A supplier of tail drives for 450-class model helicopters needs a mini digital servo with metal gears to swing the tail rotor's pitch link. The tail is corrected many times a second, so speed matters as much as force. Its customer, a large model manufacturer, reopens terms every year. Assembly must therefore need no gear matching and no setting of neutral by trial.

The servo drops, with its lead attached, into an existing frame opening of 36 x 15.5 mm in a 1.5 mm plate. It hangs there on one rubber mount at each end, 43 mm apart, each with a 4 mm neck. Existing horns have a 25-tooth, 5.9 mm spline and an M3 screw. The receiver plug is three-way at 2.54 mm pitch. Neutral is a 1,520 µs pulse, sent at up to 333 Hz. Flying is in dry weather, under constant vibration.

The maker is a small precision gear shop. Its finest hob is module 0.3, and assembly is by hand.

| Need | Target or limit |
|---|---|
| Yearly volume | 20,000 |
| Supply | 4.8 to 6.0 V |
| Stall torque | 0.245 N m at 4.8 V, 0.294 N m at 6 V |
| Pull on a link at 10 mm radius | 3 kg |
| Speed without load, 6 V | 1,000 degrees/s |
| Controlled travel | 180 degrees |
| Steady holding torque | 0.12 N m |
| Input at stall, 6 V | about 10 W |
| Jammed output for one minute | no damage |
| Mass | at most 32 g |
| Depth below the mounting face | at most 24 mm |
| Height above it, to the shaft's tip | at most 15 mm |

# The design

**What the tail asks of the train**

1. **Ratio between 118 and 132 to 1.** A 12 x 14 mm coreless motor gives 4.3 mN m stalled and 22,000 rpm at 6 V. I allow 0.62 for five meshes and 0.97 for the bridge and lead. Speed caps the ratio at 22,000 x 6 / 1,000 = 132. Torque at 4.8 V sets the floor: 0.245 / (0.0043 x 0.8 x 0.62 x 0.97) = 118. I choose 120.6. Stall at 6 V then gives 0.0043 x 120.6 x 0.62 x 0.97 = 0.31 N m at the output.

2. **Five spur stages.** Three equal stages need about 4.9 each. With a 10-tooth, module 0.4 pinion, the last wheel would be 20 mm across, wider than the opening. With four stages and 3:1 kept at the output, the others average 3.4. A 12-tooth, module 0.3 pinion then drives a 12.9 mm wheel, which would cut into the output shaft 8.2 mm away. Five stages keep that wheel at 9.5 mm, and its tips pass the output's hub by 0.19 mm.

**Fitting it through a 36 x 15.5 mm hole**

3. **Motor upright, potentiometer beside it.** A motor lying down saves only 2 mm of height and adds a right-angle mesh. Upright, it fills one end of a 35.5 x 15.1 mm case. The potentiometer sits under the output at the other end, with the board below it.

4. **Three pins for four gears.** Pin A stands 1.5 mm from the motor's axis, so the motor can't drive wheel A directly. A first gear runs low on pin B, under gear B, and turns wheel A. Wheel A is hollow and sits over a tower on the deck.

5. **Lead low at the end.** The grommet's nose stands out 2 mm, and its top is 4.2 mm above the base. Tilted in lead first, the case needs √(35.5² + (4.2 + 1.5)²) = 35.95 mm of the 36.

**A case that carries heat**

6. **Aluminium in the middle, nylon at both ends.** Heat at a steady hold rises with torque squared: (0.15 / 0.31)² x 10.2 W = 2.4 W in a cold winding at 0.15 N m, a quarter above the need. The motor's rated 2.5 W is output, not a limit on heat. The heat leaves through about 430 mm² of can. A 1.5 mm nylon wall would add about 28 °C; the 0.05 mm glue gap to the sleeve adds under 2 °C. The sleeve is 6063-T6. Deck, bottom cover and top cover are PA6-GF30, because they need sockets, posts and ribs. Four M1.4 x 25 screws clamp the stack and form about 4.5 mm of thread in the top cover.

**Teeth that grow with the torque**

7. **Modules 0.2, 0.2, 0.25, 0.3 and 0.4.** Wheels A, B and C see 7, 14 and 25 N at stall on faces of 0.8, 1.2 and 2.0 mm. Root stress stays near 110 to 135 MPa, against a yield of about 310 in half-hard brass C360. At the steady 0.12 N m it is at most 52 MPa, under the fatigue strength of about 140. The last mesh carries 0.31 / 0.00612 = 51 N, or about 86 MPa in the output wheel.

8. **Brass wheels pressed on steel pinions.** Pinions turn faster and have small roots, so all but the motor's lightly loaded one are 42CrMo4. Each wheel grips the topped teeth of its pinion with 0.03 mm of press. Positive shift keeps the 10- to 14-tooth pinions from serious undercut.

9. **The hob limit splits the processes.** Modules 0.3 and 0.4 are hobbed. Finer brass gears come from drawn pinion rod. The first gear and pinion A are metal injection moulded: they are steel, and their teeth are too fine for the hob.

10. **Output gear in 7075-T6.** It is the largest gear, and steel would weigh nearly three times as much. Hard anodising protects the teeth, which are cut 0.025 mm thinner to leave room for it.

**Holding shafts in line**

11. **Pins held at both ends.** The deck grips a knurled foot, and the top cover's sockets hold the tops. Pin C, 1.485 mm, sees about 100 N mm, or 310 MPa. Pins of 100Cr6 at 60 HRC run against gears at 34 HRC, so the pair doesn't gall.

12. **Two ball bearings on the output.** Their centres are 9.4 mm apart. Horn pull and tooth force together put at most about 65 N on either one, which the supplier's static rating has to cover. The upper is 6 x 10 x 2.5 mm, the lower 4 x 7 x 2.5 mm.

**Knowing the angle, and stopping past it**

13. **Potentiometer keyed to the output.** An acetal coupler grips the D-shaft and fits one way only, so neutral is mid-track without setting. The 220-degree track runs 15 degrees past each stop.

14. **A steel dog against ribs in the top cover.** The ribs stand 5 degrees beyond each end of travel. They must let the 10 mm bearing pass, so the dog reaches out to radius 6.2 mm. At stall it presses with 56 N on 2.8 mm², about 20 MPa.

15. **Control.** An H-bridge drives the motor. If the wiper stands still for 2 s under drive, firmware cuts the bridge to 20% duty. That drives only about 0.06 N m even at 6 V, and friction in the gears would have to hold the rest, which it can't be trusted to do under constant vibration. The steady hold needs 0.12 / 0.25 = 48% at 4.8 V, and more as the winding warms, so the limit must become a current of at least 0.12 / 0.31 x 1.7 = 0.66 A. The bridge must also switch at 100 kHz to keep the motor's current smooth. Neither is in the model yet. At 48%, a jam at 6 V would heat the motor with 0.48² x 10.2 = 2.4 W, where slow pulses would give 0.48 x 10.2 = 4.9 W. If the winding has 0.05 mH, which I assume, the current ripples by 6 x 0.48 x 0.52 / (100,000 x 0.00005) = 0.3 A and adds about 1% to that heat. The potentiometer's wires have a loop of slack, so the board can be soldered and tested outside the sleeve.

**Making, at 20,000 a year**

- Sleeve: extruded, sawn, milled at both ends, anodised. The motor bore and board bay are one hollow.
- Deck, covers, coupler: two-plate moulds, with draft on the deck's boss and the top cover's walls. The moulds of deck and top cover are tuned to hold gear centres within 0.02 mm; the meshes accept 0.02 under to 0.08 over.
- Output gear: turned, milled, hobbed, broached, hard anodised.
- Pinions B and C: turned from tempered bar, hobbed, reamed, ground.
- Pins and stop pin: formed on the header and hardened; the gear pins are then ground.
- Grommet: moulded in NBR.
- Board: FR4, etched, placed and reflowed.
- Bought: motor, potentiometer, bearings, screws, lead with plug.

**Assembly**

1. Press wheels A, B and C onto their pinions, and the motor pinion onto its shaft.
2. Press stop pin, coupler and lower bearing into the output gear.
3. Press the pins into the deck, add the output, then the potentiometer and its screw.
4. Push the deck into the sleeve; glue the motor in from below.
5. Tuck in the wired board, solder the motor's wires, seat the grommet, push on the bottom cover.
6. Grease and drop in the first gear, then gears A, C and B.
7. Draw the upper bearing on by the horn's thread.
8. With the output at neutral, fit the top cover and drive the four screws from below.

For service, the same screws free the top cover, and gear B lifts out. Wheel C lies under the upper bearing, so gear C, gear A and the first gear follow only once that bearing is drawn off. The pins stay in the deck. The servo is drawn open, with cover and screws beside it. All ratings apply with the cover on.

**Check against the brief**

- Stall torque: not shown yet. The sums give 0.25 N m at 4.8 V and 0.31 at 6 V, but only 2% and 6% are in hand and the mesh efficiency is assumed, so a bench test must settle it. If it fails, the ratio can rise only as far as speed allows; beyond that the motor must change.
- Pull at 10 mm: 31 N or 3.2 kg at 6 V by calculation, undecided until the same test.
- Speed: open. It is 22,000 x 6 / 120.6 = 1,094 degrees/s before drag in the gears, which may take at most 0.086 x 4.3 = 0.37 mN m at the motor; to be measured.
- Travel: met, 180 degrees.
- Steady hold: missed. The 20% limit gives 0.2 x 0.25 = 0.05 N m at 4.8 V. Even 48% gives 0.12 only with a cold winding: copper gains about 0.4% resistance per °C, so 50 °C of warming leaves 0.10. The current limit of item 15 must replace it, with some in hand for the assumed mesh efficiency. The winding's temperature must be worked out from the supplier's thermal data and the sleeve's loss to air, then tested.
- Input: met, 1.7 A x 6 V = 10.2 W.
- Jam for one minute: to be tested at the new limit, once that thermal sum covers the first 2 s at 10.2 W.
- Supply range, pulse command at 333 Hz and vibration: to be tested.
- Mass: 31 g by estimate, 29 g plus about 2 g for the wires and the board's components. Only 1 g is in hand, so a complete servo must be weighed.
- Depth and height: met, 21 mm and 13.2 mm.
- Opening: met at nominal sizes only, with 0.05 mm to spare while tilting. The base's chamfer and the soft nose help, but cases at the top of their tolerance are to be tested. Before release, the case's length must be toleranced downward from 35.5 mm, or the nose made lower.
- Mounts, spline, horn screw, plug: met, with 4 mm holes 43 mm apart, 25 teeth on 5.9 mm, M3, and three ways at 2.54 mm.
- No matching or setting: met by the mesh window and the keyed coupler.
- Volume: the moulds and extrusion die suit it, but the hours for hobbing 4 x 20,000 = 80,000 gears and for hand assembly must be worked out.

Trade-offs, accepted unless marked:

- Full stall torque is for seconds only.
- Free play at the horn is estimated at about 1 degree; to be tested.
- Not accepted: running into a stop at full speed may load the nylon rib to about 100 MPa; to be tested. That is five times stall, so brass teeth would see 5 x 110 = 550 MPa or more and yield. Firmware must slow the output before the ribs, or the stop must give more.
- Scallops for wheels B and C thin the top cover's wall to about 0.5 mm.
- The upper bearing is a narrow version, harder to source than the 3 mm one.
- Only the lead has a grommet; the case isn't waterproof.

design.py (build123d, millimetres) builds the pieces and their assembly, and ends with product, the parts list, where each made piece names the folder of its shop programs. Its other words: bodies: what moves as one, the first standing still; joins: how the copies of a body hold; joints: a tree, each at 0 in the pose drawn; couples: gears, screws, belts and cables; cables: drawn only; order: each copy with the way it comes from, and how far; show: about six seconds of the product at work; beside: lies by the product; yearly: how many are made in a year; spec: the ratings, loads, sizes and flows of such a product; drives: what moves each axis; tools: tool points with their payload. Part 1 of 2:

FILE: design.py
"""Mini digital metal-gear servo, opened: the top cover and the four case screws lie beside it."""

import math
from typing import NamedTuple

from build123d import *


OPENED = True  # False gives the servo as it is sold and rated: cover on, screws in


class Gear(NamedTuple):
    """Involute spur teeth."""
    module: float
    teeth: int
    shift: float = 0
    thinning: float = 0.01  # off each tooth, for backlash
    pressure_angle: float = 20

    @property
    def tip_d(self):
        return self.module * (self.teeth + 2 + 2 * self.shift)

    @property
    def root_d(self):
        return self.module * (self.teeth - 2.5 + 2 * self.shift)

    @property
    def base_d(self):
        return self.module * self.teeth * math.cos(math.radians(self.pressure_angle))


def centres(pinion, wheel):
    """Centre distance of a mesh."""
    return pinion.module * ((pinion.teeth + wheel.teeth) / 2 + pinion.shift + wheel.shift)


def polar(centre, radius, angle):
    return (centre[0] + radius * math.cos(math.radians(angle)), centre[1] + radius * math.sin(math.radians(angle)))


def heading(a, b):
    return math.degrees(math.atan2(b[1] - a[1], b[0] - a[0]))


def apex(a, b, from_a, from_b):
    """The point left of the line a to b at these distances from its ends."""
    base = math.dist(a, b)
    return polar(a, from_a, heading(a, b) + math.degrees(math.acos((from_a**2 + base**2 - from_b**2) / (2 * from_a * base))))


# Case. Its pieces are drawn in place: heights count from the underside.
CASE_L, CASE_W, CASE_H = 35.5, 15.1, 29.5
CASE_R = 0.7
WALL = 1.0
DRAFT = 0.5
LEAD_IN = 0.3
EDGE_BREAK = 0.15
ROOT_R = 0.3  # inside corners of the mouldings
ROOM = 0.2  # between a moulding and what it must not touch
SLEEVE_Z, SLEEVE_H, SLEEVE_BEVEL = 2.0, 13.5, 0.5
DECK_Z = SLEEVE_Z + SLEEVE_H
SCREW_X, SCREW_Y = 15.8, 5.4
CORNERS = [(sx * SCREW_X, sy * SCREW_Y) for sx in (-1, 1) for sy in (-1, 1)]
RELIEF_X, RELIEF_Y, RELIEF_H, RELIEF_R = 14.0, 3.8, 1.0, 1.4

# Thread-forming screws M1.4 with a low pan head. The four long ones run from the bottom cover into the top cover.
SCREW_D, SCREW_PITCH, SCREW_HEAD_D, SCREW_HEAD_H = 1.4, 0.3, 2.6, 0.8
SCREW_PILOT_D, SCREW_CLEAR_D = 1.2, 1.6
CASE_SCREW_L, POT_SCREW_L = 25, 4

# Gear train, 120.6 : 1. Teeth under module 0.3 are drawn as pinion rod or metal injection moulded; the coarser ones are hobbed.
MOTOR_PINION, FIRST_WHEEL = Gear(0.2, 14, 0.2, thinning=0.02), Gear(0.2, 32, -0.2, thinning=0.02)
FIRST_PINION = Gear(0.2, 11, 0.4)
WHEEL_A = Gear(0.2, 47, -0.4, thinning=0.02)
PINION_A, WHEEL_B = Gear(0.25, 17, 0.6), Gear(0.25, 28, 0.1)
PINION_B, WHEEL_C = Gear(0.3, 12, 0.4), Gear(0.3, 30, -0.1, thinning=0.02)  # the wheel swells as it is pressed on
OUTPUT_COAT = 0.025  # hard anodising; half of it grows outward on each flank, so the teeth are cut that much thinner
PINION_C, OUTPUT_WHEEL = Gear(0.4, 10, 0.4), Gear(0.4, 30, thinning=0.01 + OUTPUT_COAT)

# Axes in plan. Each mesh runs from 0.02 under to 0.08 over its centre distance; the moulds of deck and top cover are tuned to within 0.02.
AT_OUTPUT, AT_A = (6.7, 0), (-10.4, 0)
C_HEADING = 193.5
AT_C = polar(AT_OUTPUT, centres(PINION_C, OUTPUT_WHEEL), C_HEADING)
AT_B = apex(AT_A, AT_C, centres(PINION_A, WHEEL_B), centres(PINION_B, WHEEL_C))
AT_MOTOR = (AT_B[0] - math.sqrt(centres(MOTOR_PINION, FIRST_WHEEL) ** 2 - AT_B[1] ** 2), 0)
FIRST_PHASE = heading(AT_B, AT_A) - heading(AT_B, AT_MOTOR) - 180 / FIRST_WHEEL.teeth

# Gear pins: diameter of the gear's reamed bore, length, height of the lower end
PIN_A_D, PIN_A_L, PIN_A_Z = 1.2, 7, 21.2
PIN_B_D, PIN_B_L, PIN_B_Z = 1.2, 11.5, 16.7
PIN_C_D, PIN_C_L, PIN_C_Z = 1.5, 12, 15.7
PIN_PLAY = 0.015  # ground off the pin, and filled with grease
PIN_HRC, GEAR_HRC = 60, 34  # unlike steels don't gall, and the gears can be reamed after their heat treatment
PIN_KNURL_L, PIN_GRIP = 1.5, 0.01  # the foot's size before rolling; the knurl's crests rise from it and bite into the deck
END_PLAY, GEAR_FLOAT = 0.05, 0.15  # under each gear, and between it and the top cover

# Compound gears: each wheel is pressed onto the topped teeth of its pinion
PRESS = 0.03  # h6 spigot in an H7 bore; the brass beds down on the tooth tops
TOOTH_CHAMFER = 0.1
DISH_DEPTH, DISH_SLOPE = 0.2, 0.3
FIRST_Z, FIRST_WHEEL_H, FIRST_L = 18.8, 1.0, 4.1
GATE_RING_D, GATE_RING_W, GATE_RING_DEPTH = 4.2, 1.0, 0.1  # sunk in the first wheel's underside for the gate's scar
WHEEL_A_Z, WHEEL_A_H = 21.2, 0.8
HUB_A_D, HUB_A_H, HUB_A_FILLET, HUB_A_CHAMFER = 6.2, 3.5, 0.4, 0.2
HOLLOW_A_D, HOLLOW_A_H, WHEEL_A_BORE = 5.0, 2.1, 4.2
PINION_A_H = 2.0
PINION_A_Z, PINION_A_L = WHEEL_A_Z + HOLLOW_A_H, HUB_A_H - HOLLOW_A_H + PINION_A_H
WHEEL_B_Z, WHEEL_B_H, WHEEL_B_BORE, DISH_B_D = 25.5, 1.2, 3.6, 6.2
PINION_B_Z = FIRST_Z + FIRST_L + END_PLAY
PINION_B_L = WHEEL_B_Z + WHEEL_B_H - DISH_DEPTH - PINION_B_Z
WHEEL_C_Z, WHEEL_C_H, WHEEL_C_BORE, DISH_C_D = 23.2, 2.0, 4.4, 7.6
PINION_C_Z = 18.4
PINION_C_L = WHEEL_C_Z + WHEEL_C_H - DISH_DEPTH - PINION_C_Z
MOTOR_PINION_Z, MOTOR_PINION_L, MOTOR_PINION_BORE = 17.6, 2.2, 1.0

# Ball bearings: bore, outside, width
UPPER_BEARING = (6, 10, 2.5)  # MR106ZZ in its narrow W2.5 form; the usual one is 3 wide
LOWER_BEARING = (4, 7, 2.5)  # MR74ZZ
RING_WALL, BEARING_GRIP = 0.5, 0.008  # seats k5 and N7 on the output gear
POST_GRIP = 0.01  # the lower bearing is a push fit of about 50 N on the deck's hollow post
OUTPUT_FLOAT = 0.1  # over the upper bearing, so that the top cover doesn't clamp the pair

# Output gear; its own heights count from its underside
OUTPUT_Z, OUTPUT_FACE, OUTPUT_L = 17.5, 5.2, 16.7
SKIRT_D, SKIRT_H = 9.0, 0.7  # round the lower bearing, under the teeth
OUTPUT_CHAMFER = 0.2
OUTPUT_HUB_D, OUTPUT_HUB_H = 6.4, 9.4
SEAT_D, POCKET_D, POCKET_H = UPPER_BEARING[0] + BEARING_GRIP, LOWER_BEARING[1] - BEARING_GRIP, LOWER_BEARING[2]
NECK_D, NECK_R, NECK_END = 5.0, 1.0, 13.0
SEAT_END = OUTPUT_HUB_H + UPPER_BEARING[2]
NECK_START = SEAT_END + math.sqrt(NECK_R**2 - (NECK_R - (SEAT_D - NECK_D) / 2) ** 2)
SPLINE_TEETH, SPLINE_D, SPLINE_ROOT_D = 25, 5.9, 5.2  # 25T servo spline, parallel
SPLINE_ROOT_ANGLE, SPLINE_MOUTH_ANGLE = 2.5, 13  # a groove's width at its root, and at the seat's diameter
SPLINE_L, SPLINE_TIP_D = 3.2, 5.0
HORN_SCREW_D, HORN_SCREW_PITCH, HORN_SINK_D = 3, 0.5, 3.6  # M3
HORN_THREAD_L, HORN_DRILL_L, HORN_R = 5.5, 7.5, 10
RING_RELIEF_D, RING_RELIEF_H = 6.0, 0.2

# Stop pin. The cover's ribs have to pass outside the upper bearing, so its head is a flat-sided dog that reaches out to them.
STOP_R, STOP_HEADING = 4.2, 90
STOP_HEAD_W, STOP_HEAD_H, STOP_REACH = 1.8, 2.8, 6.2
STOP_HEEL_R = OUTPUT_HUB_D / 2 + END_PLAY  # clear of the hub; the shank's knurl keeps the head square
STOP_SHANK_D, STOP_SHANK_L, STOP_HOLE_L = 1.5, 2.2, 2.3  # the hole ends above the lower bearing
DRILL_POINT = 118
TRAVEL = (-180, 0)  # the controller's range, 90 degrees each side of neutral, where the stop pin points at the lead
OVERTRAVEL = 5  # from each end of that range to its rib; the potentiometer's track goes 15 degrees further

# Coupler: a keyed acetal bush in the output gear that grips the potentiometer's D-shaft without play
COUPLER_Z, COUPLER_D, COUPLER_H = POCKET_H + RING_RELIEF_H, 3.8, 2.0
KEY_W, KEY_REACH, KEYWAY_REACH = 1.8, 2.7, 2.9
COUPLER_GRIP = 0.04  # in the gear, and on the shaft's flat
KEY_HEADING = 180  # from the stop pin: at neutral the flat faces the potentiometer's tabs, which is mid-track

# Coreless motor
MOTOR_Z, MOTOR_D, MOTOR_L = 2.2, 12.0, 14.0
MOTOR_PLAY, NOSE_PLAY = 0.1, 0.05  # glue gap in the sleeve; locating fit in the deck
MOTOR_BORE = MOTOR_D + MOTOR_PLAY
MOTOR_BUSH_D, MOTOR_BUSH_H = 4.0, 1.0
MOTOR_PINION_GRIP = 0.02
MOTOR_SHAFT_D = MOTOR_PINION_BORE + MOTOR_PINION_GRIP  # over the knurl
UNIT_GAP = 0.05  # between the fixed and the turning part of a bought unit
MOTOR_TAB_Y, MOTOR_TAB_L, MOTOR_TAB_H = 3.2, 1.6, 0.8

# Deck
CEILING_Z = MOTOR_Z + MOTOR_L
TRAY_Z = CEILING_Z + WALL
FLANGE_TOP, RIM_TOP = 17.1, 18.0
RIM_L, RIM_W, RIM_R, RIM_WALL = 34.1, 13.2, 0.4, 0.8
LAND_D, CORNER_HOLE_D = 3.0, 1.5
BOSS_TOP, BOSS_R, BOSS_FLAT = 20.9, 6.6, 6.2
BOSS_NOSE_Y, BOSS_NOTCH, BOSS_LUG = 3.1, (-14.2, 4.9), (-13.5, 6.2)
WELL_D = 7.2  # room for the first wheel
TOWER_D, SOCKET_B_D, SOCKET_C_D = 3.0, 2.8, 3.2
POST_COLLAR_D, POST_BORE = 4.8, 2.2
CEILING_W = 7.2  # of the hollow under the deck, outside the bay
LIP_H, LIP_T, LIP_GRIP = 1.5, 1.2, 0.06  # deck and bottom cover are a push fit in the sleeve
CHEEK_T, CHEEK_PLAY = 0.9, 0.1

# Potentiometer
POT_SIDE, POT_H = 9.0, 4.0
POT_SHAFT_D, POT_FLAT = 2.0, 0.5  # D-shaft, 1.5 over its flat
POT_LUG_X, POT_LUG_T, POT_BOSS_D, POT_PILOT_L = 6.7, 0.5, 3.2, 4.5
POT_TAB_L, POT_TAB_PITCH = 1.4, 1.55
POT_Z = CEILING_Z - POT_H
AT_POT_SCREW = (AT_OUTPUT[0] + POT_LUG_X, 0)

# Inside of the sleeve
BAY_X0, BAY_X1, BAY_W, BAY_R = -2.4, 13.4, 11.5, 1.0
THROAT_W, NOOK_W, END_WALL, WEB_R = 5.0, 6.2, 1.3, 0.4  # the narrow throat leaves most of the motor's can in its heat sink
BAY_X = (BAY_X0 + BAY_X1) / 2
LEDGE_L, LEDGE_W, LEDGE_R = 16.6, 13.3, 1.75

# Control board; wire holes from its middle
BOARD_Z, BOARD_T, BOARD_PLAY = 5.7, 0.8, 0.2
BOARD_L, BOARD_W = LEDGE_L - BOARD_PLAY, LEDGE_W - BOARD_PLAY
BOARD_POST_L, BOARD_POST_T, BOARD_POST_PITCH = 2.0, 0.9, 10.0
LEAD_HOLE_D, WIRE_HOLE_D = 0.9, 0.7
LEAD_HOLES = [(6.9, y) for y in (2.0, 0, -2.0)]  # signal, plus, minus
MOTOR_HOLES = [(-1.8, y) for y in (MOTOR_TAB_Y, -MOTOR_TAB_Y)]
POT_HOLES = [(-6.8, y) for y in (POT_TAB_PITCH, 0, -POT_TAB_PITCH)]

# Lead, grommet and plug
LEAD_D, LEAD_Z = 1.2, 2.8
MOTOR_WIRE_D, POT_WIRE_D = 0.8, 0.7
LOOP_X, LOOP_R, LOOP_TOP, LOOP_BOTTOM = 6.5, 3.0, 9.8, 8.7  # slack of the potentiometer's wires, in the bay
NOTCH_W, NOTCH_H = 5.2, 2.4  # shared by sleeve and bottom cover
GROMMET_H = 2.8  # the notch squeezes it, and so grips the lead
GROMMET_FLANGE_W, GROMMET_FLANGE_T = 6.0, 1.0
GROMMET_NOSE_L, GROMMET_NOSE_R = 2.0, 1.2  # low enough to tilt lead first into a frame opening of 36 x 15.5
PLUG_L, PLUG_W, PLUG_T, PLUG_PITCH, PLUG_KEY = 14.5, 7.9, 2.6, 2.54, 0.7  # JR servo plug

# Top cover
EAR_Z, EAR_T, EAR_SPAN, EAR_W, EAR_R = 21.0, 2.0, 49.0, 7.4, 1.5
EAR_PITCH, EAR_HOLE_D, EAR_SLOT_W = 43.0, 4.0, 2.6
COVER_WALL, COVER_EDGE, COVER_PLAY = 0.9, 0.6, 0.1
SEAT_PLAY, WHEEL_ROOM = 0.02, 0.2  # in the bearing's seat and the pins' sockets; round the tips of wheels B and C
PILLAR_R, PILLAR_Z, PILOT_L = 1.7, BOSS_TOP + ROOM, 6.0  # the case screws' bosses
COLLAR_TOP = OUTPUT_Z + SEAT_END + OUTPUT_FLOAT + COVER_WALL
COVER_HOLE_D, STOP_RIB_T, STOP_RIB_GAP = 7.8, 2.4, 0.05  # the gap lets the upper bearing pass

UP = (Align.CENTER, Align.CENTER, Align.MIN)
DOWN = (Align.CENTER, Align.CENTER, Align.MAX)


def level(z):
    return Plane.XY.offset(z)


def half_section(points):
    """A turned piece's half section from (diameter, height) corners."""
    with BuildSketch(Plane.XZ) as section:
        with BuildLine():
            Polyline([(d / 2, z) for d, z in points], close=True)
        make_face()
    return section.sketch


def half_gap(gear, radius):
    """Half the angle between two teeth at this radius; flanks are radial inside the base circle."""
    alpha = math.radians(gear.pressure_angle)
    phi = math.acos(min(gear.base_d / 2 / radius, 1))
    half_tooth = (math.pi / 2 + 2 * gear.shift * math.tan(alpha) - gear.thinning / gear.module) / gear.teeth
    return math.degrees(math.pi / gear.teeth - half_tooth - (math.tan(alpha) - alpha) + (math.tan(phi) - phi))


def tooth_gaps(gear, z=0, phase=0):
    """All gaps of a gear; a tooth stands at phase degrees from +X."""
    root_r, start_r, out_r = gear.root_d / 2, max(gear.base_d, gear.root_d) / 2, gear.tip_d / 2 + 0.02
    radii = [start_r + (out_r - start_r) * (k / 5) ** 1.5 for k in range(6)]
    foot, *flank = [polar((0, 0), r, half_gap(gear, r)) for r in (root_r, *radii)]
    x, y = flank[-1]
    with BuildSketch() as gap:
        with BuildLine():
            Spline(flank)
            if start_r > root_r:
                Line(foot, flank[0])
            Line((x, y), (x + gear.module, y))
            mirror(about=Plane.XZ)
            Line((x + gear.module, y), (x + gear.module, -y))
            Line(foot, (foot[0], -foot[1]))
        make_face()
    with BuildSketch(level(z)) as gaps:
        with PolarLocations(0, gear.teeth, phase + 180 / gear.teeth):
            add(gap.sketch)
    return gaps.sketch


# Turned blanks of the gears, as (diameter, height) corners


def wheel_blank(gear, width, bore, dish_d=0):
    """A plain wheel, with a shallow dish in its top face if dish_d is given."""
    c, d = TOOTH_CHAMFER, gear.tip_d
    floor = width - DISH_DEPTH
    top = [(dish_d, width), (dish_d - 2 * DISH_SLOPE, floor), (bore, floor)] if dish_d else [(bore, width)]
    return [(bore, c), (bore + 2 * c, 0), (d - 2 * c, 0), (d, c), (d, width - c), (d - 2 * c, width), *top]


def pinion_blank(gear, length, bore, wheel_bore, spigot_l):
    """A pinion with its spigot upward."""
    c, d, spigot = TOOTH_CHAMFER, gear.tip_d, wheel_bore + PRESS
    return [(bore, 0), (d - 4 * c, 0), (d, 2 * c), (d, length - spigot_l), (spigot, length - spigot_l), (spigot, length - c), (spigot - 2 * c, length), (bore, length)]


WHEEL_B_BLANK = wheel_blank(WHEEL_B, WHEEL_B_H, WHEEL_B_BORE, DISH_B_D)
WHEEL_C_BLANK = wheel_blank(WHEEL_C, WHEEL_C_H, WHEEL_C_BORE, DISH_C_D)
PINION_A_BLANK = pinion_blank(PINION_A, PINION_A_L, PIN_A_D, WHEEL_A_BORE, HUB_A_H - HOLLOW_A_H)
PINION_B_BLANK = pinion_blank(PINION_B, PINION_B_L, PIN_B_D, WHEEL_B_BORE, WHEEL_B_H - DISH_DEPTH)
PINION_C_BLANK = pinion_blank(PINION_C, PINION_C_L, PIN_C_D, WHEEL_C_BORE, WHEEL_C_H - DISH_DEPTH)
MOTOR_PINION_BLANK = wheel_blank(MOTOR_PINION, MOTOR_PINION_L, MOTOR_PINION_BORE)


def spur_gear(gear, blank):
    """A turned blank with teeth cut over its whole length."""
    with BuildPart() as part:
        revolve(half_section(blank), Axis.Z)
        extrude(tooth_gaps(gear), max(z for _, z in blank), mode=Mode.SUBTRACT)
    return part.part


def make_motor_pinion():
    return spur_gear(MOTOR_PINION, MOTOR_PINION_BLANK)


def make_first_gear(bore=PIN_B_D):
    """Wheel and pinion in one, low on pin B."""
    c, pinion_d = TOOTH_CHAMFER, FIRST_PINION.tip_d
    with BuildPart() as part:
        revolve(half_section([
            (bore, c), (bore + 2 * c, 0), (FIRST_WHEEL.tip_d, 0), (FIRST_WHEEL.tip_d, FIRST_WHEEL_H), (pinion_d, FIRST_WHEEL_H),
            (pinion_d, FIRST_L - 2 * c), (pinion_d - 4 * c, FIRST_L), (bore, FIRST_L)]), Axis.Z)
        extrude(tooth_gaps(FIRST_WHEEL), FIRST_WHEEL_H, mode=Mode.SUBTRACT)
        extrude(tooth_gaps(FIRST_PINION, FIRST_WHEEL_H, FIRST_PHASE), FIRST_L, mode=Mode.SUBTRACT)
        with BuildSketch():
            Circle((GATE_RING_D + GATE_RING_W) / 2)
            Circle((GATE_RING_D - GATE_RING_W) / 2, mode=Mode.SUBTRACT)
        extrude(amount=GATE_RING_DEPTH, mode=Mode.SUBTRACT)
    return part.part


def make_wheel_a():
    """A hollow hat: it sits over the deck's tower and lifts pinion A to wheel B."""
    c, d = TOOTH_CHAMFER, WHEEL_A.tip_d
    with BuildPart() as part:
        revolve(half_section([
            (HOLLOW_A_D, 0), (d - 2 * c, 0), (d, c), (d, WHEEL_A_H - c), (d - 2 * c, WHEEL_A_H), (HUB_A_D, WHEEL_A_H),
            (HUB_A_D, HUB_A_H - HUB_A_CHAMFER), (HUB_A_D - 2 * HUB_A_CHAMFER, HUB_A_H), (WHEEL_A_BORE + 2 * c, HUB_A_H),
            (WHEEL_A_BORE, HUB_A_H - c), (WHEEL_A_BORE, HOLLOW_A_H), (HOLLOW_A_D, HOLLOW_A_H)]), Axis.Z)
        hub_foot = part.edges().filter_by(GeomType.CIRCLE).filter_by_position(Axis.Z, WHEEL_A_H - 0.01, WHEEL_A_H + 0.01).sort_by(SortBy.RADIUS)[0]
        fillet(hub_foot, HUB_A_FILLET)
        extrude(tooth_gaps(WHEEL_A), WHEEL_A_H, mode=Mode.SUBTRACT)
    return part.part


def make_pinion_a():
    return spur_gear(PINION_A, PINION_A_BLANK)


def make_wheel_b():
    return spur_gear(WHEEL_B, WHEEL_B_BLANK)


def make_pinion_b():
    return spur_gear(PINION_B, PINION_B_BLANK)


def make_wheel_c():
    return spur_gear(WHEEL_C, WHEEL_C_BLANK)


def make_pinion_c():
    return spur_gear(PINION_C, PINION_C_BLANK)


def spline_groove(k=0):
    """Corners of the spline's groove number k."""
    mouth, root = (SEAT_D / 2, SPLINE_MOUTH_ANGLE / 2), (SPLINE_ROOT_D / 2, SPLINE_ROOT_ANGLE / 2)
    return [polar((0, 0), r, way * a + k * 360 / SPLINE_TEETH) for (r, a), way in [(mouth, -1), (root, -1), (root, 1), (mouth, 1)]]


def make_output_gear():
    """Wheel, bearing seats and spline in one; the stop pin stands on +X."""
    c, d = OUTPUT_CHAMFER, OUTPUT_WHEEL.tip_d
    with BuildPart() as part:
        revolve(half_section([
            (0, COUPLER_Z), (RING_RELIEF_D, COUPLER_Z), (RING_RELIEF_D, POCKET_H), (POCKET_D, POCKET_H), (POCKET_D, LEAD_IN), (POCKET_D + 2 * LEAD_IN, 0),
            (SKIRT_D - 2 * c, 0), (SKIRT_D, c), (SKIRT_D, SKIRT_H), (d - 2 * c, SKIRT_H), (d, SKIRT_H + c), (d, OUTPUT_FACE - c), (d - 2 * c, OUTPUT_FACE),
            (OUTPUT_HUB_D, OUTPUT_FACE), (OUTPUT_HUB_D, OUTPUT_HUB_H), (SEAT_D, OUTPUT_HUB_H), (SEAT_D, NECK_START), (NECK_D, NECK_START), (NECK_D, NECK_END),
            (SPLINE_D, OUTPUT_L - SPLINE_L), (SPLINE_D, OUTPUT_L - (SPLINE_D - SPLINE_TIP_D) / 2), (SPLINE_TIP_D, OUTPUT_L), (0, OUTPUT_L)]), Axis.Z)
        with BuildSketch(Plane.XZ), Locations((NECK_D / 2 + NECK_R, NECK_START)):  # the neck flares out to the bearing
            Circle(NECK_R)
            Rectangle(2 * NECK_R, NECK_R, align=(Align.CENTER, Align.MAX), mode=Mode.INTERSECT)
        revolve(axis=Axis.Z, mode=Mode.SUBTRACT)
        extrude(tooth_gaps(OUTPUT_WHEEL), OUTPUT_FACE, mode=Mode.SUBTRACT)
        with BuildSketch(level(NECK_END)), PolarLocations(0, SPLINE_TEETH):
            Polygon(*reversed(spline_groove()), align=None)
        extrude(amount=OUTPUT_L - NECK_END, mode=Mode.SUBTRACT)
        with Locations((0, 0, OUTPUT_L)):
            CounterSinkHole(HORN_SCREW_D / 2, HORN_SINK_D / 2, HORN_THREAD_L, 90)
            Hole((HORN_SCREW_D - HORN_SCREW_PITCH) / 2, HORN_DRILL_L)
        with BuildSketch(level(COUPLER_Z)):  # pocket and keyway for the coupler
            Circle(COUPLER_D / 2)
            with Locations(polar((0, 0), KEYWAY_REACH / 2, KEY_HEADING)):
                SlotOverall(KEYWAY_REACH, KEY_W, KEY_HEADING)
        extrude(amount=COUPLER_H, mode=Mode.SUBTRACT)
        with Locations((STOP_R, 0, OUTPUT_FACE)):
            CounterSinkHole(STOP_SHANK_D / 2, STOP_HEAD_W / 2, STOP_HOLE_L, DRILL_POINT)
    return part.part


def make_coupler():
    """Key and flat lie on +X; the shaft enters through a funnel at z = 0."""
    d = COUPLER_D + COUPLER_GRIP
    with BuildPart() as part:
        with BuildSketch(), Locations((KEY_REACH / 2, 0)):
            SlotOverall(KEY_REACH, KEY_W + COUPLER_GRIP)
        extrude(amount=COUPLER_H)
        chamfer(part.edges().group_by(Axis.Z)[-1], LEAD_IN)
        revolve(half_section([(0, 0), (d, 0), (d, COUPLER_H - LEAD_IN), (d - 2 * LEAD_IN, COUPLER_H), (0, COUPLER_H)]), Axis.Z)
        extrude(d_section(POT_FLAT - COUPLER_GRIP), COUPLER_H, mode=Mode.SUBTRACT)
        chamfer(part.faces().sort_by(Axis.Z)[0].inner_wires()[0].edges(), LEAD_IN)
    return part.part


def d_section(flat, z=0):
    """The potentiometer's shaft, with its flat at this distance along +X."""
    with BuildSketch(level(z)) as section:
        Circle(POT_SHAFT_D / 2)
        with Locations((flat, 0)):
            Rectangle(POT_SHAFT_D, POT_SHAFT_D, align=(Align.MIN, Align.CENTER), mode=Mode.SUBTRACT)
    return section.sketch


STOP_SHANK = [
    (0, -STOP_SHANK_L), (STOP_SHANK_D - 2 * TOOTH_CHAMFER, -STOP_SHANK_L), (STOP_SHANK_D + PIN_GRIP, LEAD_IN - STOP_SHANK_L),
    (STOP_SHANK_D + PIN_GRIP, -TOOTH_CHAMFER), (STOP_SHANK_D + 2 * TOOTH_CHAMFER, 0)]


def stop_head():
    with BuildSketch() as head:
        with Locations((STOP_HEEL_R - STOP_R, 0)):
            Rectangle(STOP_REACH - STOP_HEEL_R, STOP_HEAD_W, align=(Align.MIN, Align.CENTER))
        chamfer(head.vertices(), EDGE_BREAK)
    return head.sketch


def make_stop_pin():
    """Its knurled shank points down from the origin, and its head reaches along +X."""
    with BuildPart() as part:
        extrude(stop_head(), STOP_HEAD_H)
        revolve(half_section([*STOP_SHANK, (0, 0)]), Axis.Z)
    return part.part


def gear_pin(bore, length):
    """A ground journal over a knurled foot."""
    c, foot_d, d = EDGE_BREAK, bore + PIN_GRIP, bore - PIN_PLAY
    with BuildPart() as part:
        revolve(half_section([
            (0, 0), (d - 2 * c, 0), (foot_d, 2 * c), (foot_d, PIN_KNURL_L), (d, PIN_KNURL_L), (d, length - c), (d - 2 * c, length), (0, length)]), Axis.Z)
    return part.part


def make_pin_a():
    return gear_pin(PIN_A_D, PIN_A_L)


def make_pin_b():
    return gear_pin(PIN_B_D, PIN_B_L)


def make_pin_c():
    return gear_pin(PIN_C_D, PIN_C_L)


def sleeve_outline():
    with BuildSketch() as outline:
        Rectangle(CASE_L, CASE_W)
        chamfer(outline.vertices(), SLEEVE_BEVEL)
    return outline.sketch


def sleeve_void(bore_d):
    """Motor bore, throat, bay for the board and nook for the grommet: one hollow of the extrusion."""
    with BuildSketch() as void:
        with Locations(AT_MOTOR):
            Circle(bore_d / 2)
            Rectangle(BAY_X - AT_MOTOR[0], THROAT_W, align=(Align.MIN, Align.CENTER))
        with Locations((BAY_X, 0)):
            RectangleRounded(BAY_X1 - BAY_X0, BAY_W, BAY_R)
            RectangleRounded(CASE_L / 2 - END_WALL - BAY_X, NOOK_W, WEB_R, align=(Align.MIN, Align.CENTER))
    return void.sketch


def make_sleeve():
    """The red middle of the case, and the motor's heat sink."""
    with BuildPart() as part:
        with BuildSketch(level(SLEEVE_Z)):
            add(sleeve_outline())
        extrude(amount=SLEEVE_H)
        chamfer(part.edges().filter_by(Plane.XY), EDGE_BREAK)
        with BuildSketch(level(SLEEVE_Z)):
            add(sleeve_void(MOTOR_BORE))
        extrude(amount=SLEEVE_H, mode=Mode.SUBTRACT)
        with Locations((*AT_MOTOR, SLEEVE_Z)):
            Cone(MOTOR_BORE / 2 + LEAD_IN, MOTOR_BORE / 2, LEAD_IN, align=UP, mode=Mode.SUBTRACT)
        with BuildSketch(level(SLEEVE_Z)) as pocket:  # takes the bottom cover's lips; the board lies against its ledge
            with Locations((BAY_X, 0)):
                RectangleRounded(LEDGE_L, LEDGE_W, LEDGE_R)
        extrude(amount=BOARD_Z + BOARD_T - SLEEVE_Z, mode=Mode.SUBTRACT)
        with BuildSketch(level(DECK_Z)):  # takes the deck's lips
            add(pocket.sketch_local)
        extrude(amount=-LIP_H - LEAD_IN, mode=Mode.SUBTRACT)
        with Locations((CASE_L / 2, 0, LEAD_Z)):  # notch for the grommet
            Box(2 * END_WALL, NOTCH_W, NOTCH_H, mode=Mode.SUBTRACT)
        with Locations([(x, y, DECK_Z) for x, y in CORNERS]):
            Hole(SCREW_CLEAR_D / 2)
    return part.part


def lips(root_z, tip_z):
    """Two lips that grip the long sides and the corners of a pocket in the sleeve's end."""
    with BuildPart() as part:
        with BuildSketch(level(root_z)), Locations((BAY_X, 0)):
            RectangleRounded(LEDGE_L + LIP_GRIP, LEDGE_W + LIP_GRIP, LEDGE_R + LIP_GRIP / 2)
        extrude(amount=tip_z - root_z)
        chamfer(part.edges().filter_by_position(Axis.Z, tip_z - 0.01, tip_z + 0.01), LEAD_IN)
        with BuildSketch(level(root_z)), Locations((BAY_X, 0)):
            RectangleRounded(LEDGE_L - 2 * LIP_T, LEDGE_W - 2 * LIP_T, LEDGE_R - LIP_T)
            Rectangle(CASE_L, LEDGE_W - 2 * LEDGE_R)
        extrude(amount=tip_z - root_z, mode=Mode.SUBTRACT)
    return part.part


def bottom_recess():
    """Room for the motor's tabs and wires, and the grommet's seat."""
    with BuildPart() as room:
        with BuildSketch(level(WALL)):
            RectangleRounded(2 * (RELIEF_X - WALL), LEDGE_W - 2 * LIP_T, BAY_R)
            RectangleRounded(2 * (CASE_L / 2 - END_WALL - GROMMET_FLANGE_T), 2 * (RELIEF_Y - WALL), BAY_R)
        extrude(amount=SLEEVE_Z - WALL)
        fillet(room.edges().group_by(Axis.Z)[0], ROOT_R)
        with BuildSketch(level(SLEEVE_Z)), Locations((CASE_L / 2 - END_WALL, 0)):
            RectangleRounded(2 * END_WALL, NOOK_W, WEB_R, align=(Align.MAX, Align.CENTER))
            Rectangle(2 * END_WALL, NOTCH_W)
        extrude(amount=LEAD_Z - NOTCH_H / 2 - SLEEVE_Z)
    return room.part


def make_bottom_cover():
    """A tray with reliefs for the screw heads; its posts keep the board against its ledge."""
    with BuildPart() as part:
        with BuildSketch():
            RectangleRounded(CASE_L, CASE_W, CASE_R)
        extrude(amount=SLEEVE_Z)
        with BuildSketch():
            with GridLocations(2 * RELIEF_X + CASE_W, 2 * RELIEF_Y + CASE_W, 2, 2):
                RectangleRounded(CASE_W, CASE_W, RELIEF_R)
        extrude(amount=RELIEF_H, mode=Mode.SUBTRACT)
        chamfer(part.faces().sort_by(Axis.Z)[0].edges(), LEAD_IN)
        add(bottom_recess(), mode=Mode.SUBTRACT)
        add(lips(WALL, SLEEVE_Z + LIP_H))
        with BuildSketch(level(SLEEVE_Z + LIP_H)):
            with Locations((BAY_X, 0)), GridLocations(BOARD_POST_PITCH, LEDGE_W - 2 * LIP_T + BOARD_POST_T, 2, 2):
                Rectangle(BOARD_POST_L, BOARD_POST_T)
        extrude(amount=BOARD_Z - SLEEVE_Z - LIP_H, taper=2 * DRAFT)
        with Locations(CORNERS):
            Hole(SCREW_CLEAR_D / 2)
    return part.part


def boss_outline():
    """The raised boss: round about pin A, with three flats and notches round the corner screws."""
    nose_x, (notch_x, notch_y) = AT_A[0] - BOSS_FLAT, BOSS_NOTCH
    with BuildSketch() as outline:
        with Locations(AT_A):
            Circle(BOSS_R)
            Rectangle(CASE_L, 2 * BOSS_FLAT, mode=Mode.INTERSECT)
        with Locations((notch_x, 0)):
            Rectangle(CASE_W, CASE_W, align=(Align.MAX, Align.CENTER), mode=Mode.SUBTRACT)
        Polygon((nose_x, BOSS_NOSE_Y), (nose_x, -BOSS_NOSE_Y), (notch_x, -notch_y), AT_A, (AT_A[0], BOSS_FLAT), BOSS_LUG, (notch_x, notch_y), align=None)
    return outline.sketch


def deck_underside():
    """All that is hollow under the deck: the bay's ceiling, the motor's seat, the inside of the boss."""
    chamber_d, roof_z = MOTOR_BUSH_D + NOSE_PLAY, BOSS_TOP - COVER_WALL
    with BuildPart() as room:
        with BuildSketch(level(DECK_Z)):
            with Locations(AT_MOTOR):
                Circle(MOTOR_D / 2 + ROOM)
            with Locations((CASE_L / 2 - END_WALL, 0)):
                RectangleRounded(CASE_L / 2 - END_WALL - AT_MOTOR[0], CEILING_W, BAY_R, align=(Align.MAX, Align.CENTER))
            with Locations((BAY_X, 0)):
                RectangleRounded(BAY_X1 - BAY_X0, LEDGE_W - 2 * LIP_T, BAY_R)
            with Locations(AT_C):
                Circle(SOCKET_C_D / 2, mode=Mode.SUBTRACT)
        extrude(amount=CEILING_Z - DECK_Z)
        with BuildSketch(level(CEILING_Z)):
            with Locations(AT_A):
                Circle(BOSS_FLAT - WALL)
            with Locations(AT_B):
                Circle(WELL_D / 2 + WALL, mode=Mode.SUBTRACT)
            with Locations(AT_MOTOR):
                Circle(MOTOR_D / 2, mode=Mode.INTERSECT)
                Circle(chamber_d / 2 + WALL, mode=Mode.SUBTRACT)
        extrude(amount=roof_z - CEILING_Z, taper=DRAFT)
        fillet(room.edges().group_by(Axis.Z)[-1], ROOT_R)
        with BuildSketch(level(CEILING_Z)):  # centres the motor, and houses its pinion
            with Locations(AT_MOTOR):
                Circle(chamber_d / 2)
        extrude(amount=roof_z - CEILING_Z)
    return room.part


def make_deck():
    """Carries the gear pins, the output's post, the motor's nose and the potentiometer."""
    post_d, post_h = LOWER_BEARING[0] + POST_GRIP, LOWER_BEARING[2]
    with BuildPart() as part:
        with BuildSketch(level(DECK_Z)):
            RectangleRounded(CASE_L, CASE_W, CASE_R)
        extrude(amount=FLANGE_TOP - DECK_Z)
        chamfer(part.edges().group_by(Axis.Z)[-1], EDGE_BREAK)
        with BuildSketch(level(FLANGE_TOP)):
            RectangleRounded(RIM_L, RIM_W, RIM_R)
        extrude(amount=RIM_TOP - FLANGE_TOP)
        chamfer(part.edges().group_by(Axis.Z)[-1], EDGE_BREAK)
        with BuildSketch(level(TRAY_Z)):
            Rectangle(RIM_L - 2 * RIM_WALL, RIM_W - 2 * RIM_WALL)
            with Locations(CORNERS):
                Circle(LAND_D / 2, mode=Mode.SUBTRACT)
        extrude(amount=RIM_TOP - TRAY_Z, mode=Mode.SUBTRACT)

        with BuildSketch(level(TRAY_Z)):
            add(boss_outline())
        extrude(amount=BOSS_TOP - TRAY_Z, taper=DRAFT)
        chamfer(part.edges().group_by(Axis.Z)[-1], EDGE_BREAK)
        with BuildSketch(level(RIM_TOP)) as well:
            with Locations(AT_B):
                Circle(WELL_D / 2)
        extrude(amount=BOSS_TOP - RIM_TOP, taper=-DRAFT, mode=Mode.SUBTRACT)
        with BuildSketch(level(TRAY_Z)):
            add(well.sketch_local)
            Rectangle(RIM_L, RIM_W - 2 * RIM_WALL, mode=Mode.INTERSECT)
        extrude(amount=RIM_TOP - TRAY_Z, mode=Mode.SUBTRACT)

        for at, d, z0, z1, edge in [
            (AT_A, TOWER_D, BOSS_TOP, PINION_A_Z - END_PLAY, LEAD_IN),
            (AT_B, SOCKET_B_D, TRAY_Z, FIRST_Z - END_PLAY, 0),
            (AT_C, SOCKET_C_D, TRAY_Z, PINION_C_Z - END_PLAY, 0),
            (AT_OUTPUT, POST_COLLAR_D, TRAY_Z, OUTPUT_Z, 0),
            (AT_OUTPUT, post_d, OUTPUT_Z, OUTPUT_Z + post_h, LEAD_IN),
        ]:
            with Locations((*at, z0)):
                Cylinder(d / 2, z1 - z0, align=UP)
            if edge:
                chamfer(part.edges(Select.LAST).group_by(Axis.Z)[-1], edge)

        add(deck_underside(), mode=Mode.SUBTRACT)
        with Locations((*AT_C, DECK_Z)):
            Cylinder(SOCKET_C_D / 2, DECK_Z - PIN_C_Z + WALL, align=DOWN)
        add(lips(CEILING_Z, DECK_Z - LIP_H))
        with BuildSketch(level(CEILING_Z)):  # four cheeks clock the potentiometer
            with Locations(AT_OUTPUT), GridLocations(POT_SIDE / 2, POT_SIDE + 2 * CHEEK_PLAY + CHEEK_T, 2, 2):
                Rectangle(CHEEK_T, CHEEK_T)
        extrude(amount=DECK_Z - LIP_H - CEILING_Z)
        with Locations((*AT_POT_SCREW, CEILING_Z)):
            Cylinder(POT_BOSS_D / 2, POT_H - POT_LUG_T, align=DOWN)

        with Locations([Plane((x, y, DECK_Z), z_dir=(0, 0, -1)) for x, y in CORNERS]):
            CounterSinkHole(CORNER_HOLE_D / 2, CORNER_HOLE_D / 2 + LEAD_IN, RIM_TOP - DECK_Z, 90)
        with Locations((*AT_POT_SCREW, POT_Z)):
            Cylinder(SCREW_PILOT_D / 2, POT_PILOT_L, align=UP, mode=Mode.SUBTRACT)
        with Locations(AT_OUTPUT):
            Cylinder(POST_BORE / 2, CASE_H, align=UP, mode=Mode.SUBTRACT)
        with Locations((*AT_OUTPUT, CEILING_Z)):
            Cone(POST_BORE / 2 + LEAD_IN, POST_BORE / 2, LEAD_IN, align=UP, mode=Mode.SUBTRACT)
        for at, d, z, gear_z in [(AT_A, PIN_A_D, PIN_A_Z, PINION_A_Z), (AT_B, PIN_B_D, PIN_B_Z, FIRST_Z), (AT_C, PIN_C_D, PIN_C_Z, PINION_C_Z)]:
            with Locations((*at, gear_z - END_PLAY)):
                Cylinder(d / 2, gear_z - END_PLAY - z, align=DOWN, mode=Mode.SUBTRACT)
                Cone(d / 2, d / 2 + LEAD_IN, LEAD_IN, align=DOWN, mode=Mode.SUBTRACT)
    return part.part


def stop_ribs():
    """Each lies flat against a side of the stop pin's head, a little beyond an end of the travel."""
    inner_r = UPPER_BEARING[1] / 2 + STOP_RIB_GAP
    with BuildSketch() as ribs:
        for end, way in zip(TRAVEL, (-1, 1)):
            with Locations(Location(AT_OUTPUT, STOP_HEADING + end + way * OVERTRAVEL)), Locations((0, way * (STOP_HEAD_W + STOP_RIB_T) / 2)):
                Rectangle(CASE_W, STOP_RIB_T, align=(Align.MIN, Align.CENTER))
        Rectangle(CASE_L, CASE_W - COVER_WALL, mode=Mode.INTERSECT)
        with Locations(AT_OUTPUT):
            Circle(inner_r, mode=Mode.SUBTRACT)
        with Locations(AT_C):
            Circle(WHEEL_C.tip_d / 2 + WHEEL_ROOM, mode=Mode.SUBTRACT)
    return ribs.sketch


def cover_inside():
    """The room under the top cover, less its screw pillars, bearing seat, stop ribs and pin sockets."""
    seat_d, seat_h = UPPER_BEARING[1] + SEAT_PLAY, UPPER_BEARING[2] + OUTPUT_FLOAT
    ceiling_z, seat_z = CASE_H - WALL, OUTPUT_Z + OUTPUT_HUB_H
    pins = [(AT_A, PIN_A_D, PINION_A_Z + PINION_A_L), (AT_B, PIN_B_D, PINION_B_Z + PINION_B_L), (AT_C, PIN_C_D, PINION_C_Z + PINION_C_L)]
    with BuildPart() as room:
        with BuildSketch(level(RIM_TOP)):
            Rectangle(CASE_L - 2 * COVER_WALL, CASE_W - 2 * COVER_WALL)
        extrude(amount=ceiling_z - RIM_TOP, taper=DRAFT)
        fillet(room.edges().group_by(Axis.Z)[-1], ROOT_R)
        with BuildSketch(level(PILLAR_Z)):  # a pillar fills each corner
            with GridLocations(2 * (SCREW_X - PILLAR_R) + CASE_W, 2 * (SCREW_Y - PILLAR_R) + CASE_W, 2, 2):
                RectangleRounded(CASE_W, CASE_W, PILLAR_R)
        extrude(amount=CASE_H - PILLAR_Z, taper=-DRAFT, mode=Mode.SUBTRACT)
        with BuildSketch(level(FLANGE_TOP)):
            RectangleRounded(RIM_L + COVER_PLAY, RIM_W + COVER_PLAY, RIM_R)
        extrude(amount=RIM_TOP - FLANGE_TOP)
        with BuildSketch(level(FLANGE_TOP)):  # lead-in for the deck's rim
            RectangleRounded(RIM_L + COVER_PLAY + 2 * EDGE_BREAK, RIM_W + COVER_PLAY + 2 * EDGE_BREAK, RIM_R + EDGE_BREAK)
        extrude(amount=LEAD_IN, taper=math.degrees(math.atan2(EDGE_BREAK, LEAD_IN)))
        for at, wheel, top in [(AT_B, WHEEL_B, WHEEL_B_Z + WHEEL_B_H), (AT_C, WHEEL_C, WHEEL_C_Z + WHEEL_C_H)]:
            with BuildSketch(level(top + GEAR_FLOAT + WHEEL_ROOM)), Locations(at):  # these wheels run in scallops of the walls
                Circle(wheel.tip_d / 2 + WHEEL_ROOM)
            extrude(amount=FLANGE_TOP - top - GEAR_FLOAT - WHEEL_ROOM, taper=-DRAFT)

        with Locations([(x, y, PILLAR_Z) for x, y in CORNERS]):
            Cone(SCREW_PILOT_D / 2, SCREW_PILOT_D / 2 - PILOT_L * math.tan(math.radians(DRAFT)), PILOT_L, align=UP)
            Cone(SCREW_CLEAR_D / 2, SCREW_CLEAR_D / 2 - LEAD_IN, LEAD_IN, align=UP)
        with Locations((*AT_OUTPUT, seat_z)):
            Cylinder(seat_d / 2 + WALL, ceiling_z - seat_z, align=UP, mode=Mode.SUBTRACT)
            Cylinder(seat_d / 2, seat_h, align=UP)
            Cone(seat_d / 2 + LEAD_IN, seat_d / 2, LEAD_IN, align=UP)
        with BuildSketch(level(seat_z + LEAD_IN)) as ribs:
            add(stop_ribs())
        extrude(amount=OUTPUT_Z + OUTPUT_FACE + ROOM - seat_z - LEAD_IN, taper=DRAFT, mode=Mode.SUBTRACT)
        extrude(ribs.sketch, ceiling_z - seat_z - LEAD_IN, mode=Mode.SUBTRACT)
        for at, bore, gear_top in pins:
            r, depth = (bore - PIN_PLAY + SEAT_PLAY) / 2, ceiling_z - gear_top - GEAR_FLOAT
            with Locations((*at, gear_top + GEAR_FLOAT)):
                Cylinder(r + COVER_WALL, depth, align=UP, mode=Mode.SUBTRACT)
                Cylinder(r, depth, align=UP)
                Cone(r + LEAD_IN, r, LEAD_IN, align=UP)
    return room.part


def make_top_cover():
    """Closes the gears in, holds the upper bearing and the pins, takes the case screws, and carries the mounting ears."""
    with BuildPart() as part:
        with BuildSketch(level(EAR_Z)) as girth:
            RectangleRounded(CASE_L, CASE_W, CASE_R)
        extrude(amount=CASE_H - EAR_Z, taper=DRAFT)
        extrude(girth.sketch, FLANGE_TOP - EAR_Z, taper=DRAFT)
        chamfer(part.edges().group_by(Axis.Z)[-1], COVER_EDGE)
        with Locations((*AT_OUTPUT, CASE_H)):
            Cylinder(UPPER_BEARING[1] / 2 + WALL, COLLAR_TOP - CASE_H, align=UP)
        chamfer(part.edges().group_by(Axis.Z)[-1], LEAD_IN)
        with BuildSketch(level(EAR_Z)):
            RectangleRounded(EAR_SPAN, EAR_W, EAR_R)
            with GridLocations(EAR_PITCH, 0, 2, 1):
                Circle(EAR_HOLE_D / 2, mode=Mode.SUBTRACT)
            with GridLocations(EAR_SPAN, 0, 2, 1):
                Rectangle(EAR_SPAN - EAR_PITCH, EAR_SLOT_W, mode=Mode.SUBTRACT)
        extrude(amount=EAR_T)
        add(cover_inside(), mode=Mode.SUBTRACT)
        with Locations((*AT_OUTPUT, COLLAR_TOP)):
            Hole(COVER_HOLE_D / 2, 2 * WALL)
    return part.part


def make_grommet():
    """The lead runs along Z; z = 0 is the outside of the sleeve's end wall."""
    with BuildPart() as part:
        with BuildSketch():
            Rectangle(NOTCH_W, GROMMET_H)
        extrude(amount=-END_WALL)
        with BuildSketch(level(-END_WALL)):
            RectangleRounded(GROMMET_FLANGE_W, GROMMET_H, WEB_R)
        extrude(amount=-GROMMET_FLANGE_T)
        with BuildSketch():
            RectangleRounded(GROMMET_FLANGE_W, GROMMET_H, GROMMET_NOSE_R)
        extrude(amount=GROMMET_NOSE_L)
        with BuildSketch():
            SlotOverall(3 * LEAD_D, LEAD_D)
        extrude(amount=2 * GROMMET_NOSE_L, both=True, mode=Mode.SUBTRACT)
    return part.part


def make_board():
    with BuildPart() as part:
        with BuildSketch():
            RectangleRounded(BOARD_L, BOARD_W, LEDGE_R)
            with Locations(LEAD_HOLES):
                Circle(LEAD_HOLE_D / 2, mode=Mode.SUBTRACT)
            with Locations(MOTOR_HOLES + POT_HOLES):
                Circle(WIRE_HOLE_D / 2, mode=Mode.SUBTRACT)
        extrude(amount=BOARD_T)
    return part.part


# Bought parts


def make_motor():
    """Can, inner magnet, end cap and solder tabs; the end cap's face is z = 0."""
    can, cap, magnet_d, magnet_z = 0.6, 1.8, 8.4, 4.0
    with BuildPart() as part:
        revolve(half_section([
            (0, -MOTOR_TAB_H + LEAD_IN), (MOTOR_BUSH_D, -MOTOR_TAB_H + LEAD_IN), (MOTOR_BUSH_D, 0), (MOTOR_D, 0), (MOTOR_D, MOTOR_L - LEAD_IN), (MOTOR_D - 2 * LEAD_IN, MOTOR_L),
            (MOTOR_BUSH_D, MOTOR_L), (MOTOR_BUSH_D, MOTOR_L + MOTOR_BUSH_H - LEAD_IN), (MOTOR_BUSH_D - 2 * LEAD_IN, MOTOR_L + MOTOR_BUSH_H), (MOTOR_SHAFT_D + UNIT_GAP, MOTOR_L + MOTOR_BUSH_H),
            (MOTOR_SHAFT_D + UNIT_GAP, magnet_z), (magnet_d, magnet_z), (magnet_d, MOTOR_L - WALL), (MOTOR_D - 2 * can, MOTOR_L - WALL), (MOTOR_D - 2 * can, cap), (0, cap)]), Axis.Z)
        with GridLocations(0, 2 * MOTOR_TAB_Y, 1, 2):
            Box(MOTOR_TAB_L, 0.4, MOTOR_TAB_H, align=DOWN)
    return part.part


def make_motor_rotor():
    """Ironless cup winding on its shaft, which is knurled for the pinion."""
    cup_d, cup_wall, foot_z, disc_z, top_z = 10.4, 0.8, 1.9, 3.0, 12.8
    tip_z = MOTOR_PINION_Z + MOTOR_PINION_L - MOTOR_Z
    with BuildPart() as part:
        revolve(half_section([
            (0, foot_z), (MOTOR_SHAFT_D, foot_z), (MOTOR_SHAFT_D, disc_z), (cup_d, disc_z), (cup_d, top_z), (cup_d - 2 * cup_wall, top_z),
            (cup_d - 2 * cup_wall, disc_z + cup_wall), (MOTOR_SHAFT_D, disc_z + cup_wall), (MOTOR_SHAFT_D, tip_z - EDGE_BREAK), (MOTOR_SHAFT_D - 2 * EDGE_BREAK, tip_z), (0, tip_z)]), Axis.Z)
    return part.part


def make_potentiometer():
    """Body with its screw lug and three solder tabs, standing on z = 0."""
    with BuildPart() as part:
        with BuildSketch():
            RectangleRounded(POT_SIDE, POT_SIDE, BAY_R)
        extrude(amount=POT_H)
        with BuildSketch():
            SlotCenterPoint((POT_SIDE / 2, 0), (POT_LUG_X, 0), POT_BOSS_D)
            with Locations((POT_LUG_X, 0)):
                Circle(SCREW_CLEAR_D / 2, mode=Mode.SUBTRACT)
        extrude(amount=POT_LUG_T)
        with Locations((-(POT_SIDE + POT_TAB_L) / 2, 0, POT_LUG_T)), GridLocations(0, POT_TAB_PITCH, 1, 3):
            Box(POT_TAB_L, 0.8, 0.3)
        with Locations((0, 0, WALL)):
            Cylinder(POT_SIDE / 2 - WALL, POT_H - 2 * WALL, align=UP, mode=Mode.SUBTRACT)
            Cylinder((POT_SHAFT_D + UNIT_GAP) / 2, POT_H, align=UP, mode=Mode.SUBTRACT)
    return part.part


def make_potentiometer_shaft():
    """Wiper disc and shaft, with its flat on +X."""
    flat_z = OUTPUT_Z + POCKET_H - POT_Z
    with BuildPart() as part:
        with Locations((0, 0, WALL + END_PLAY)):
            Cylinder(POT_SIDE / 2 - WALL - LEAD_IN, POT_H - 2 * (WALL + END_PLAY), align=UP)
            Cylinder(POT_SHAFT_D / 2, flat_z - WALL - END_PLAY, align=UP)
        extrude(d_section(POT_FLAT, flat_z), COUPLER_H)
        chamfer(part.edges().group_by(Axis.Z)[-1], EDGE_BREAK)
    return part.part


def make_inner_ring(bore, outside, width):
    c, d = TOOTH_CHAMFER, bore + 2 * RING_WALL
    with BuildPart() as part:
        revolve(half_section([(bore, c), (bore + 2 * c, 0), (d, 0), (d, width), (bore + 2 * c, width), (bore, width - c)]), Axis.Z)
    return part.part

def make_outer_ring(bore, outside, width):
    """Outer ring with its two sunk shields, each crimped into a groove; the balls and cage aren't drawn."""
    c, gap_d, ring_d = TOOTH_CHAMFER, bore + 2 * RING_WALL + UNIT_GAP, outside - 1.6 * RING_WALL
    groove_d = ring_d - (ring_d - gap_d) / 3
    face = [(gap_d, 2 * c), (gap_d + 4 * c, 2 * c), (gap_d + 6 * c, c), (groove_d, c), (groove_d, 4 * c), (ring_d, 4 * c), (ring_d, 0), (outside - 2 * c, 0), (outside, c)]
    with BuildPart() as part:
        revolve(half_section(face + [(d, width - z) for d, z in reversed(face)]), Axis.Z)
    return part.part


def make_screw(length):
    """The head bears on z = 0; the shank points down."""
    with BuildPart() as part:
        Cylinder(SCREW_HEAD_D / 2, SCREW_HEAD_H, align=UP)
        fillet(part.edges().group_by(Axis.Z)[-1], SCREW_HEAD_H / 2)
        Cylinder(SCREW_D / 2, length, align=DOWN)
        chamfer(part.edges().group_by(Axis.Z)[0], LEAD_IN)
        with BuildSketch(level(SCREW_HEAD_H)):  # cross recess
            Rectangle(SCREW_D, 0.4)
            Rectangle(0.4, SCREW_D)
        extrude(amount=-0.6, mode=Mode.SUBTRACT)
    return part.part


def make_plug():
    """Keyed by two bevelled edges; the lead enters at x = 0."""
    with BuildPart() as part:
        Box(PLUG_L, PLUG_W, PLUG_T, align=(Align.MIN, Align.CENTER, Align.MIN))
        chamfer(part.edges().filter_by(Axis.X).group_by(Axis.Z)[-1], PLUG_KEY)
        with Locations((PLUG_L, 0, PLUG_T / 2)), GridLocations(0, PLUG_PITCH, 1, 3):
            Box(PLUG_L, 1.0, 1.0, mode=Mode.SUBTRACT)
        with Locations((0, 0, PLUG_T / 2)), GridLocations(0, PLUG_PITCH, 1, 3):
            Box(4.0, 1.6, 1.6, mode=Mode.SUBTRACT)
    return part.part


def driving(at, z, toward, flip=0):
    """A pinion's place, with a tooth toward its wheel; flip is the length of one that stands spigot down."""
    return Pos(*at, z + flip) * Rot(0, 0, heading(at, toward)) * Rot(180 if flip else 0, 0, 0)


def driven(gear, at, z, toward):
    """A wheel's place, with a gap toward its pinion."""
    return Pos(*at, z) * Rot(0, 0, heading(at, toward) + 180 / gear.teeth)


PINION_C_TURN = (C_HEADING - STOP_HEADING) * OUTPUT_WHEEL.teeth / PINION_C.teeth
OUTPUT_PLACE = Pos(*AT_OUTPUT, OUTPUT_Z) * Rot(0, 0, STOP_HEADING)
KEY_TURN = Rot(0, 0, STOP_HEADING + KEY_HEADING)
BENCH = Pos(-38, 24, 0) * Rot(0, 0, 60)
SCREW_LEAN = math.degrees(math.atan2(SCREW_HEAD_D - SCREW_D, 2 * CASE_SCREW_L))
if OPENED:
    COVER_PLACE = BENCH * Pos(0, 0, -FLANGE_TOP)
    SCREW_PLACES = [BENCH * Pos(CASE_L / 2, 10 + 3 * k, SCREW_HEAD_D / 2) * Rot(0, 90 - SCREW_LEAN, 0) for k in range(len(CORNERS))]
else:
    COVER_PLACE = Location()
    SCREW_PLACES = [Pos(x, y, RELIEF_H) * Rot(180, 0, 0) for x, y in CORNERS]
PLUG_AT, PLUG_HEADING = (65, -36), 210

if __name__ == "__main__":
    case_screw = make_screw(CASE_SCREW_L)
    assembly = Compound(children=[
        Location() * make_sleeve(),  # Sleeve-1
        Location() * make_deck(),  # Deck-1
        Location() * make_bottom_cover(),  # Bottom cover-1
        Pos(*AT_MOTOR, MOTOR_Z) * make_motor(),  # Motor-1
        Pos(*AT_MOTOR, MOTOR_Z) * make_motor_rotor(),  # Motor rotor-1
        driving(AT_MOTOR, MOTOR_PINION_Z, AT_B) * make_motor_pinion(),  # Motor pinion-1
        Pos(*AT_A, PIN_A_Z) * make_pin_a(),  # Pin A-1
        Pos(*AT_B, PIN_B_Z) * make_pin_b(),  # Pin B-1
        Pos(*AT_C, PIN_C_Z) * make_pin_c(),  # Pin C-1
        driven(FIRST_WHEEL, AT_B, FIRST_Z, AT_MOTOR) * make_first_gear(),  # First gear-1
        driven(WHEEL_A, AT_A, WHEEL_A_Z, AT_B) * make_wheel_a(),  # Wheel A-1
        driving(AT_A, PINION_A_Z, AT_B, PINION_A_L) * make_pinion_a(),  # Pinion A-1
        driven(WHEEL_B, AT_B, WHEEL_B_Z, AT_A) * make_wheel_b(),  # Wheel B-1
        driving(AT_B, PINION_B_Z, AT_C) * make_pinion_b(),  # Pinion B-1
        driven(WHEEL_C, AT_C, WHEEL_C_Z, AT_B) * make_wheel_c(),  # Wheel C-1
        driven(PINION_C, AT_C, PINION_C_Z, AT_OUTPUT) * Rot(0, 0, PINION_C_TURN) * make_pinion_c(),  # Pinion C-1
        OUTPUT_PLACE * make_output_gear(),  # Output gear-1
        OUTPUT_PLACE * Pos(STOP_R, 0, OUTPUT_FACE) * make_stop_pin(),  # Stop pin-1
        Pos(*AT_OUTPUT, OUTPUT_Z + COUPLER_Z) * KEY_TURN * make_coupler(),  # Coupler-1
        OUTPUT_PLACE * make_inner_ring(*LOWER_BEARING),  # Lower bearing inner ring-1
        OUTPUT_PLACE * make_outer_ring(*LOWER_BEARING),  # Lower bearing outer ring-1
        OUTPUT_PLACE * Pos(0, 0, OUTPUT_HUB_H) * make_inner_ring(*UPPER_BEARING),  # Upper bearing inner ring-1
        OUTPUT_PLACE * Pos(0, 0, OUTPUT_HUB_H) * make_outer_ring(*UPPER_BEARING),  # Upper bearing outer ring-1
        Pos(*AT_OUTPUT, POT_Z) * make_potentiometer(),  # Potentiometer-1
        Pos(*AT_OUTPUT, POT_Z) * KEY_TURN * make_potentiometer_shaft(),  # Potentiometer shaft-1
        Pos(*AT_POT_SCREW, POT_Z) * Rot(180, 0, 0) * make_screw(POT_SCREW_L),  # Potentiometer screw-1
        Pos(BAY_X, 0, BOARD_Z) * make_board(),  # Board-1
        Plane.YZ.offset(CASE_L / 2).location * Pos(0, LEAD_Z) * make_grommet(),  # Grommet-1
        Pos(*PLUG_AT) * Rot(0, 0, PLUG_HEADING) * make_plug(),  # Plug-1
        COVER_PLACE * make_top_cover(),  # Top cover-1
        *[place * case_screw for place in SCREW_PLACES],  # Case screw
    ])


def made(folder, material, finish):
    return {"folder": folder, "material": material, "finish": finish}


def bought(name, material, finish, grams):
    return {"bought": name, "material": material, "finish": finish, "grams": grams}


def screw(length):
    thread = {"male": True, "d": SCREW_D, "pitch": -SCREW_PITCH, "from": [0, 0, 0], "to": [0, 0, -length]}
    return {"bought": f"thread-forming micro screw M{SCREW_D} x {length}, low pan head", "material": "steel", "finish": "blackened steel", "threads": [thread]}


def hinge(name, body, at, z, **more):
    return {"name": name, "type": "hinge", "on": "case", "moves": body, "at": [*at, z], "axis": [0, 0, 1], **more}


def mesh(fast, slow, pinion, wheel, between):
    return {"follows": fast, "drive": slow, "ratio": -wheel.teeth / pinion.teeth, "between": between}
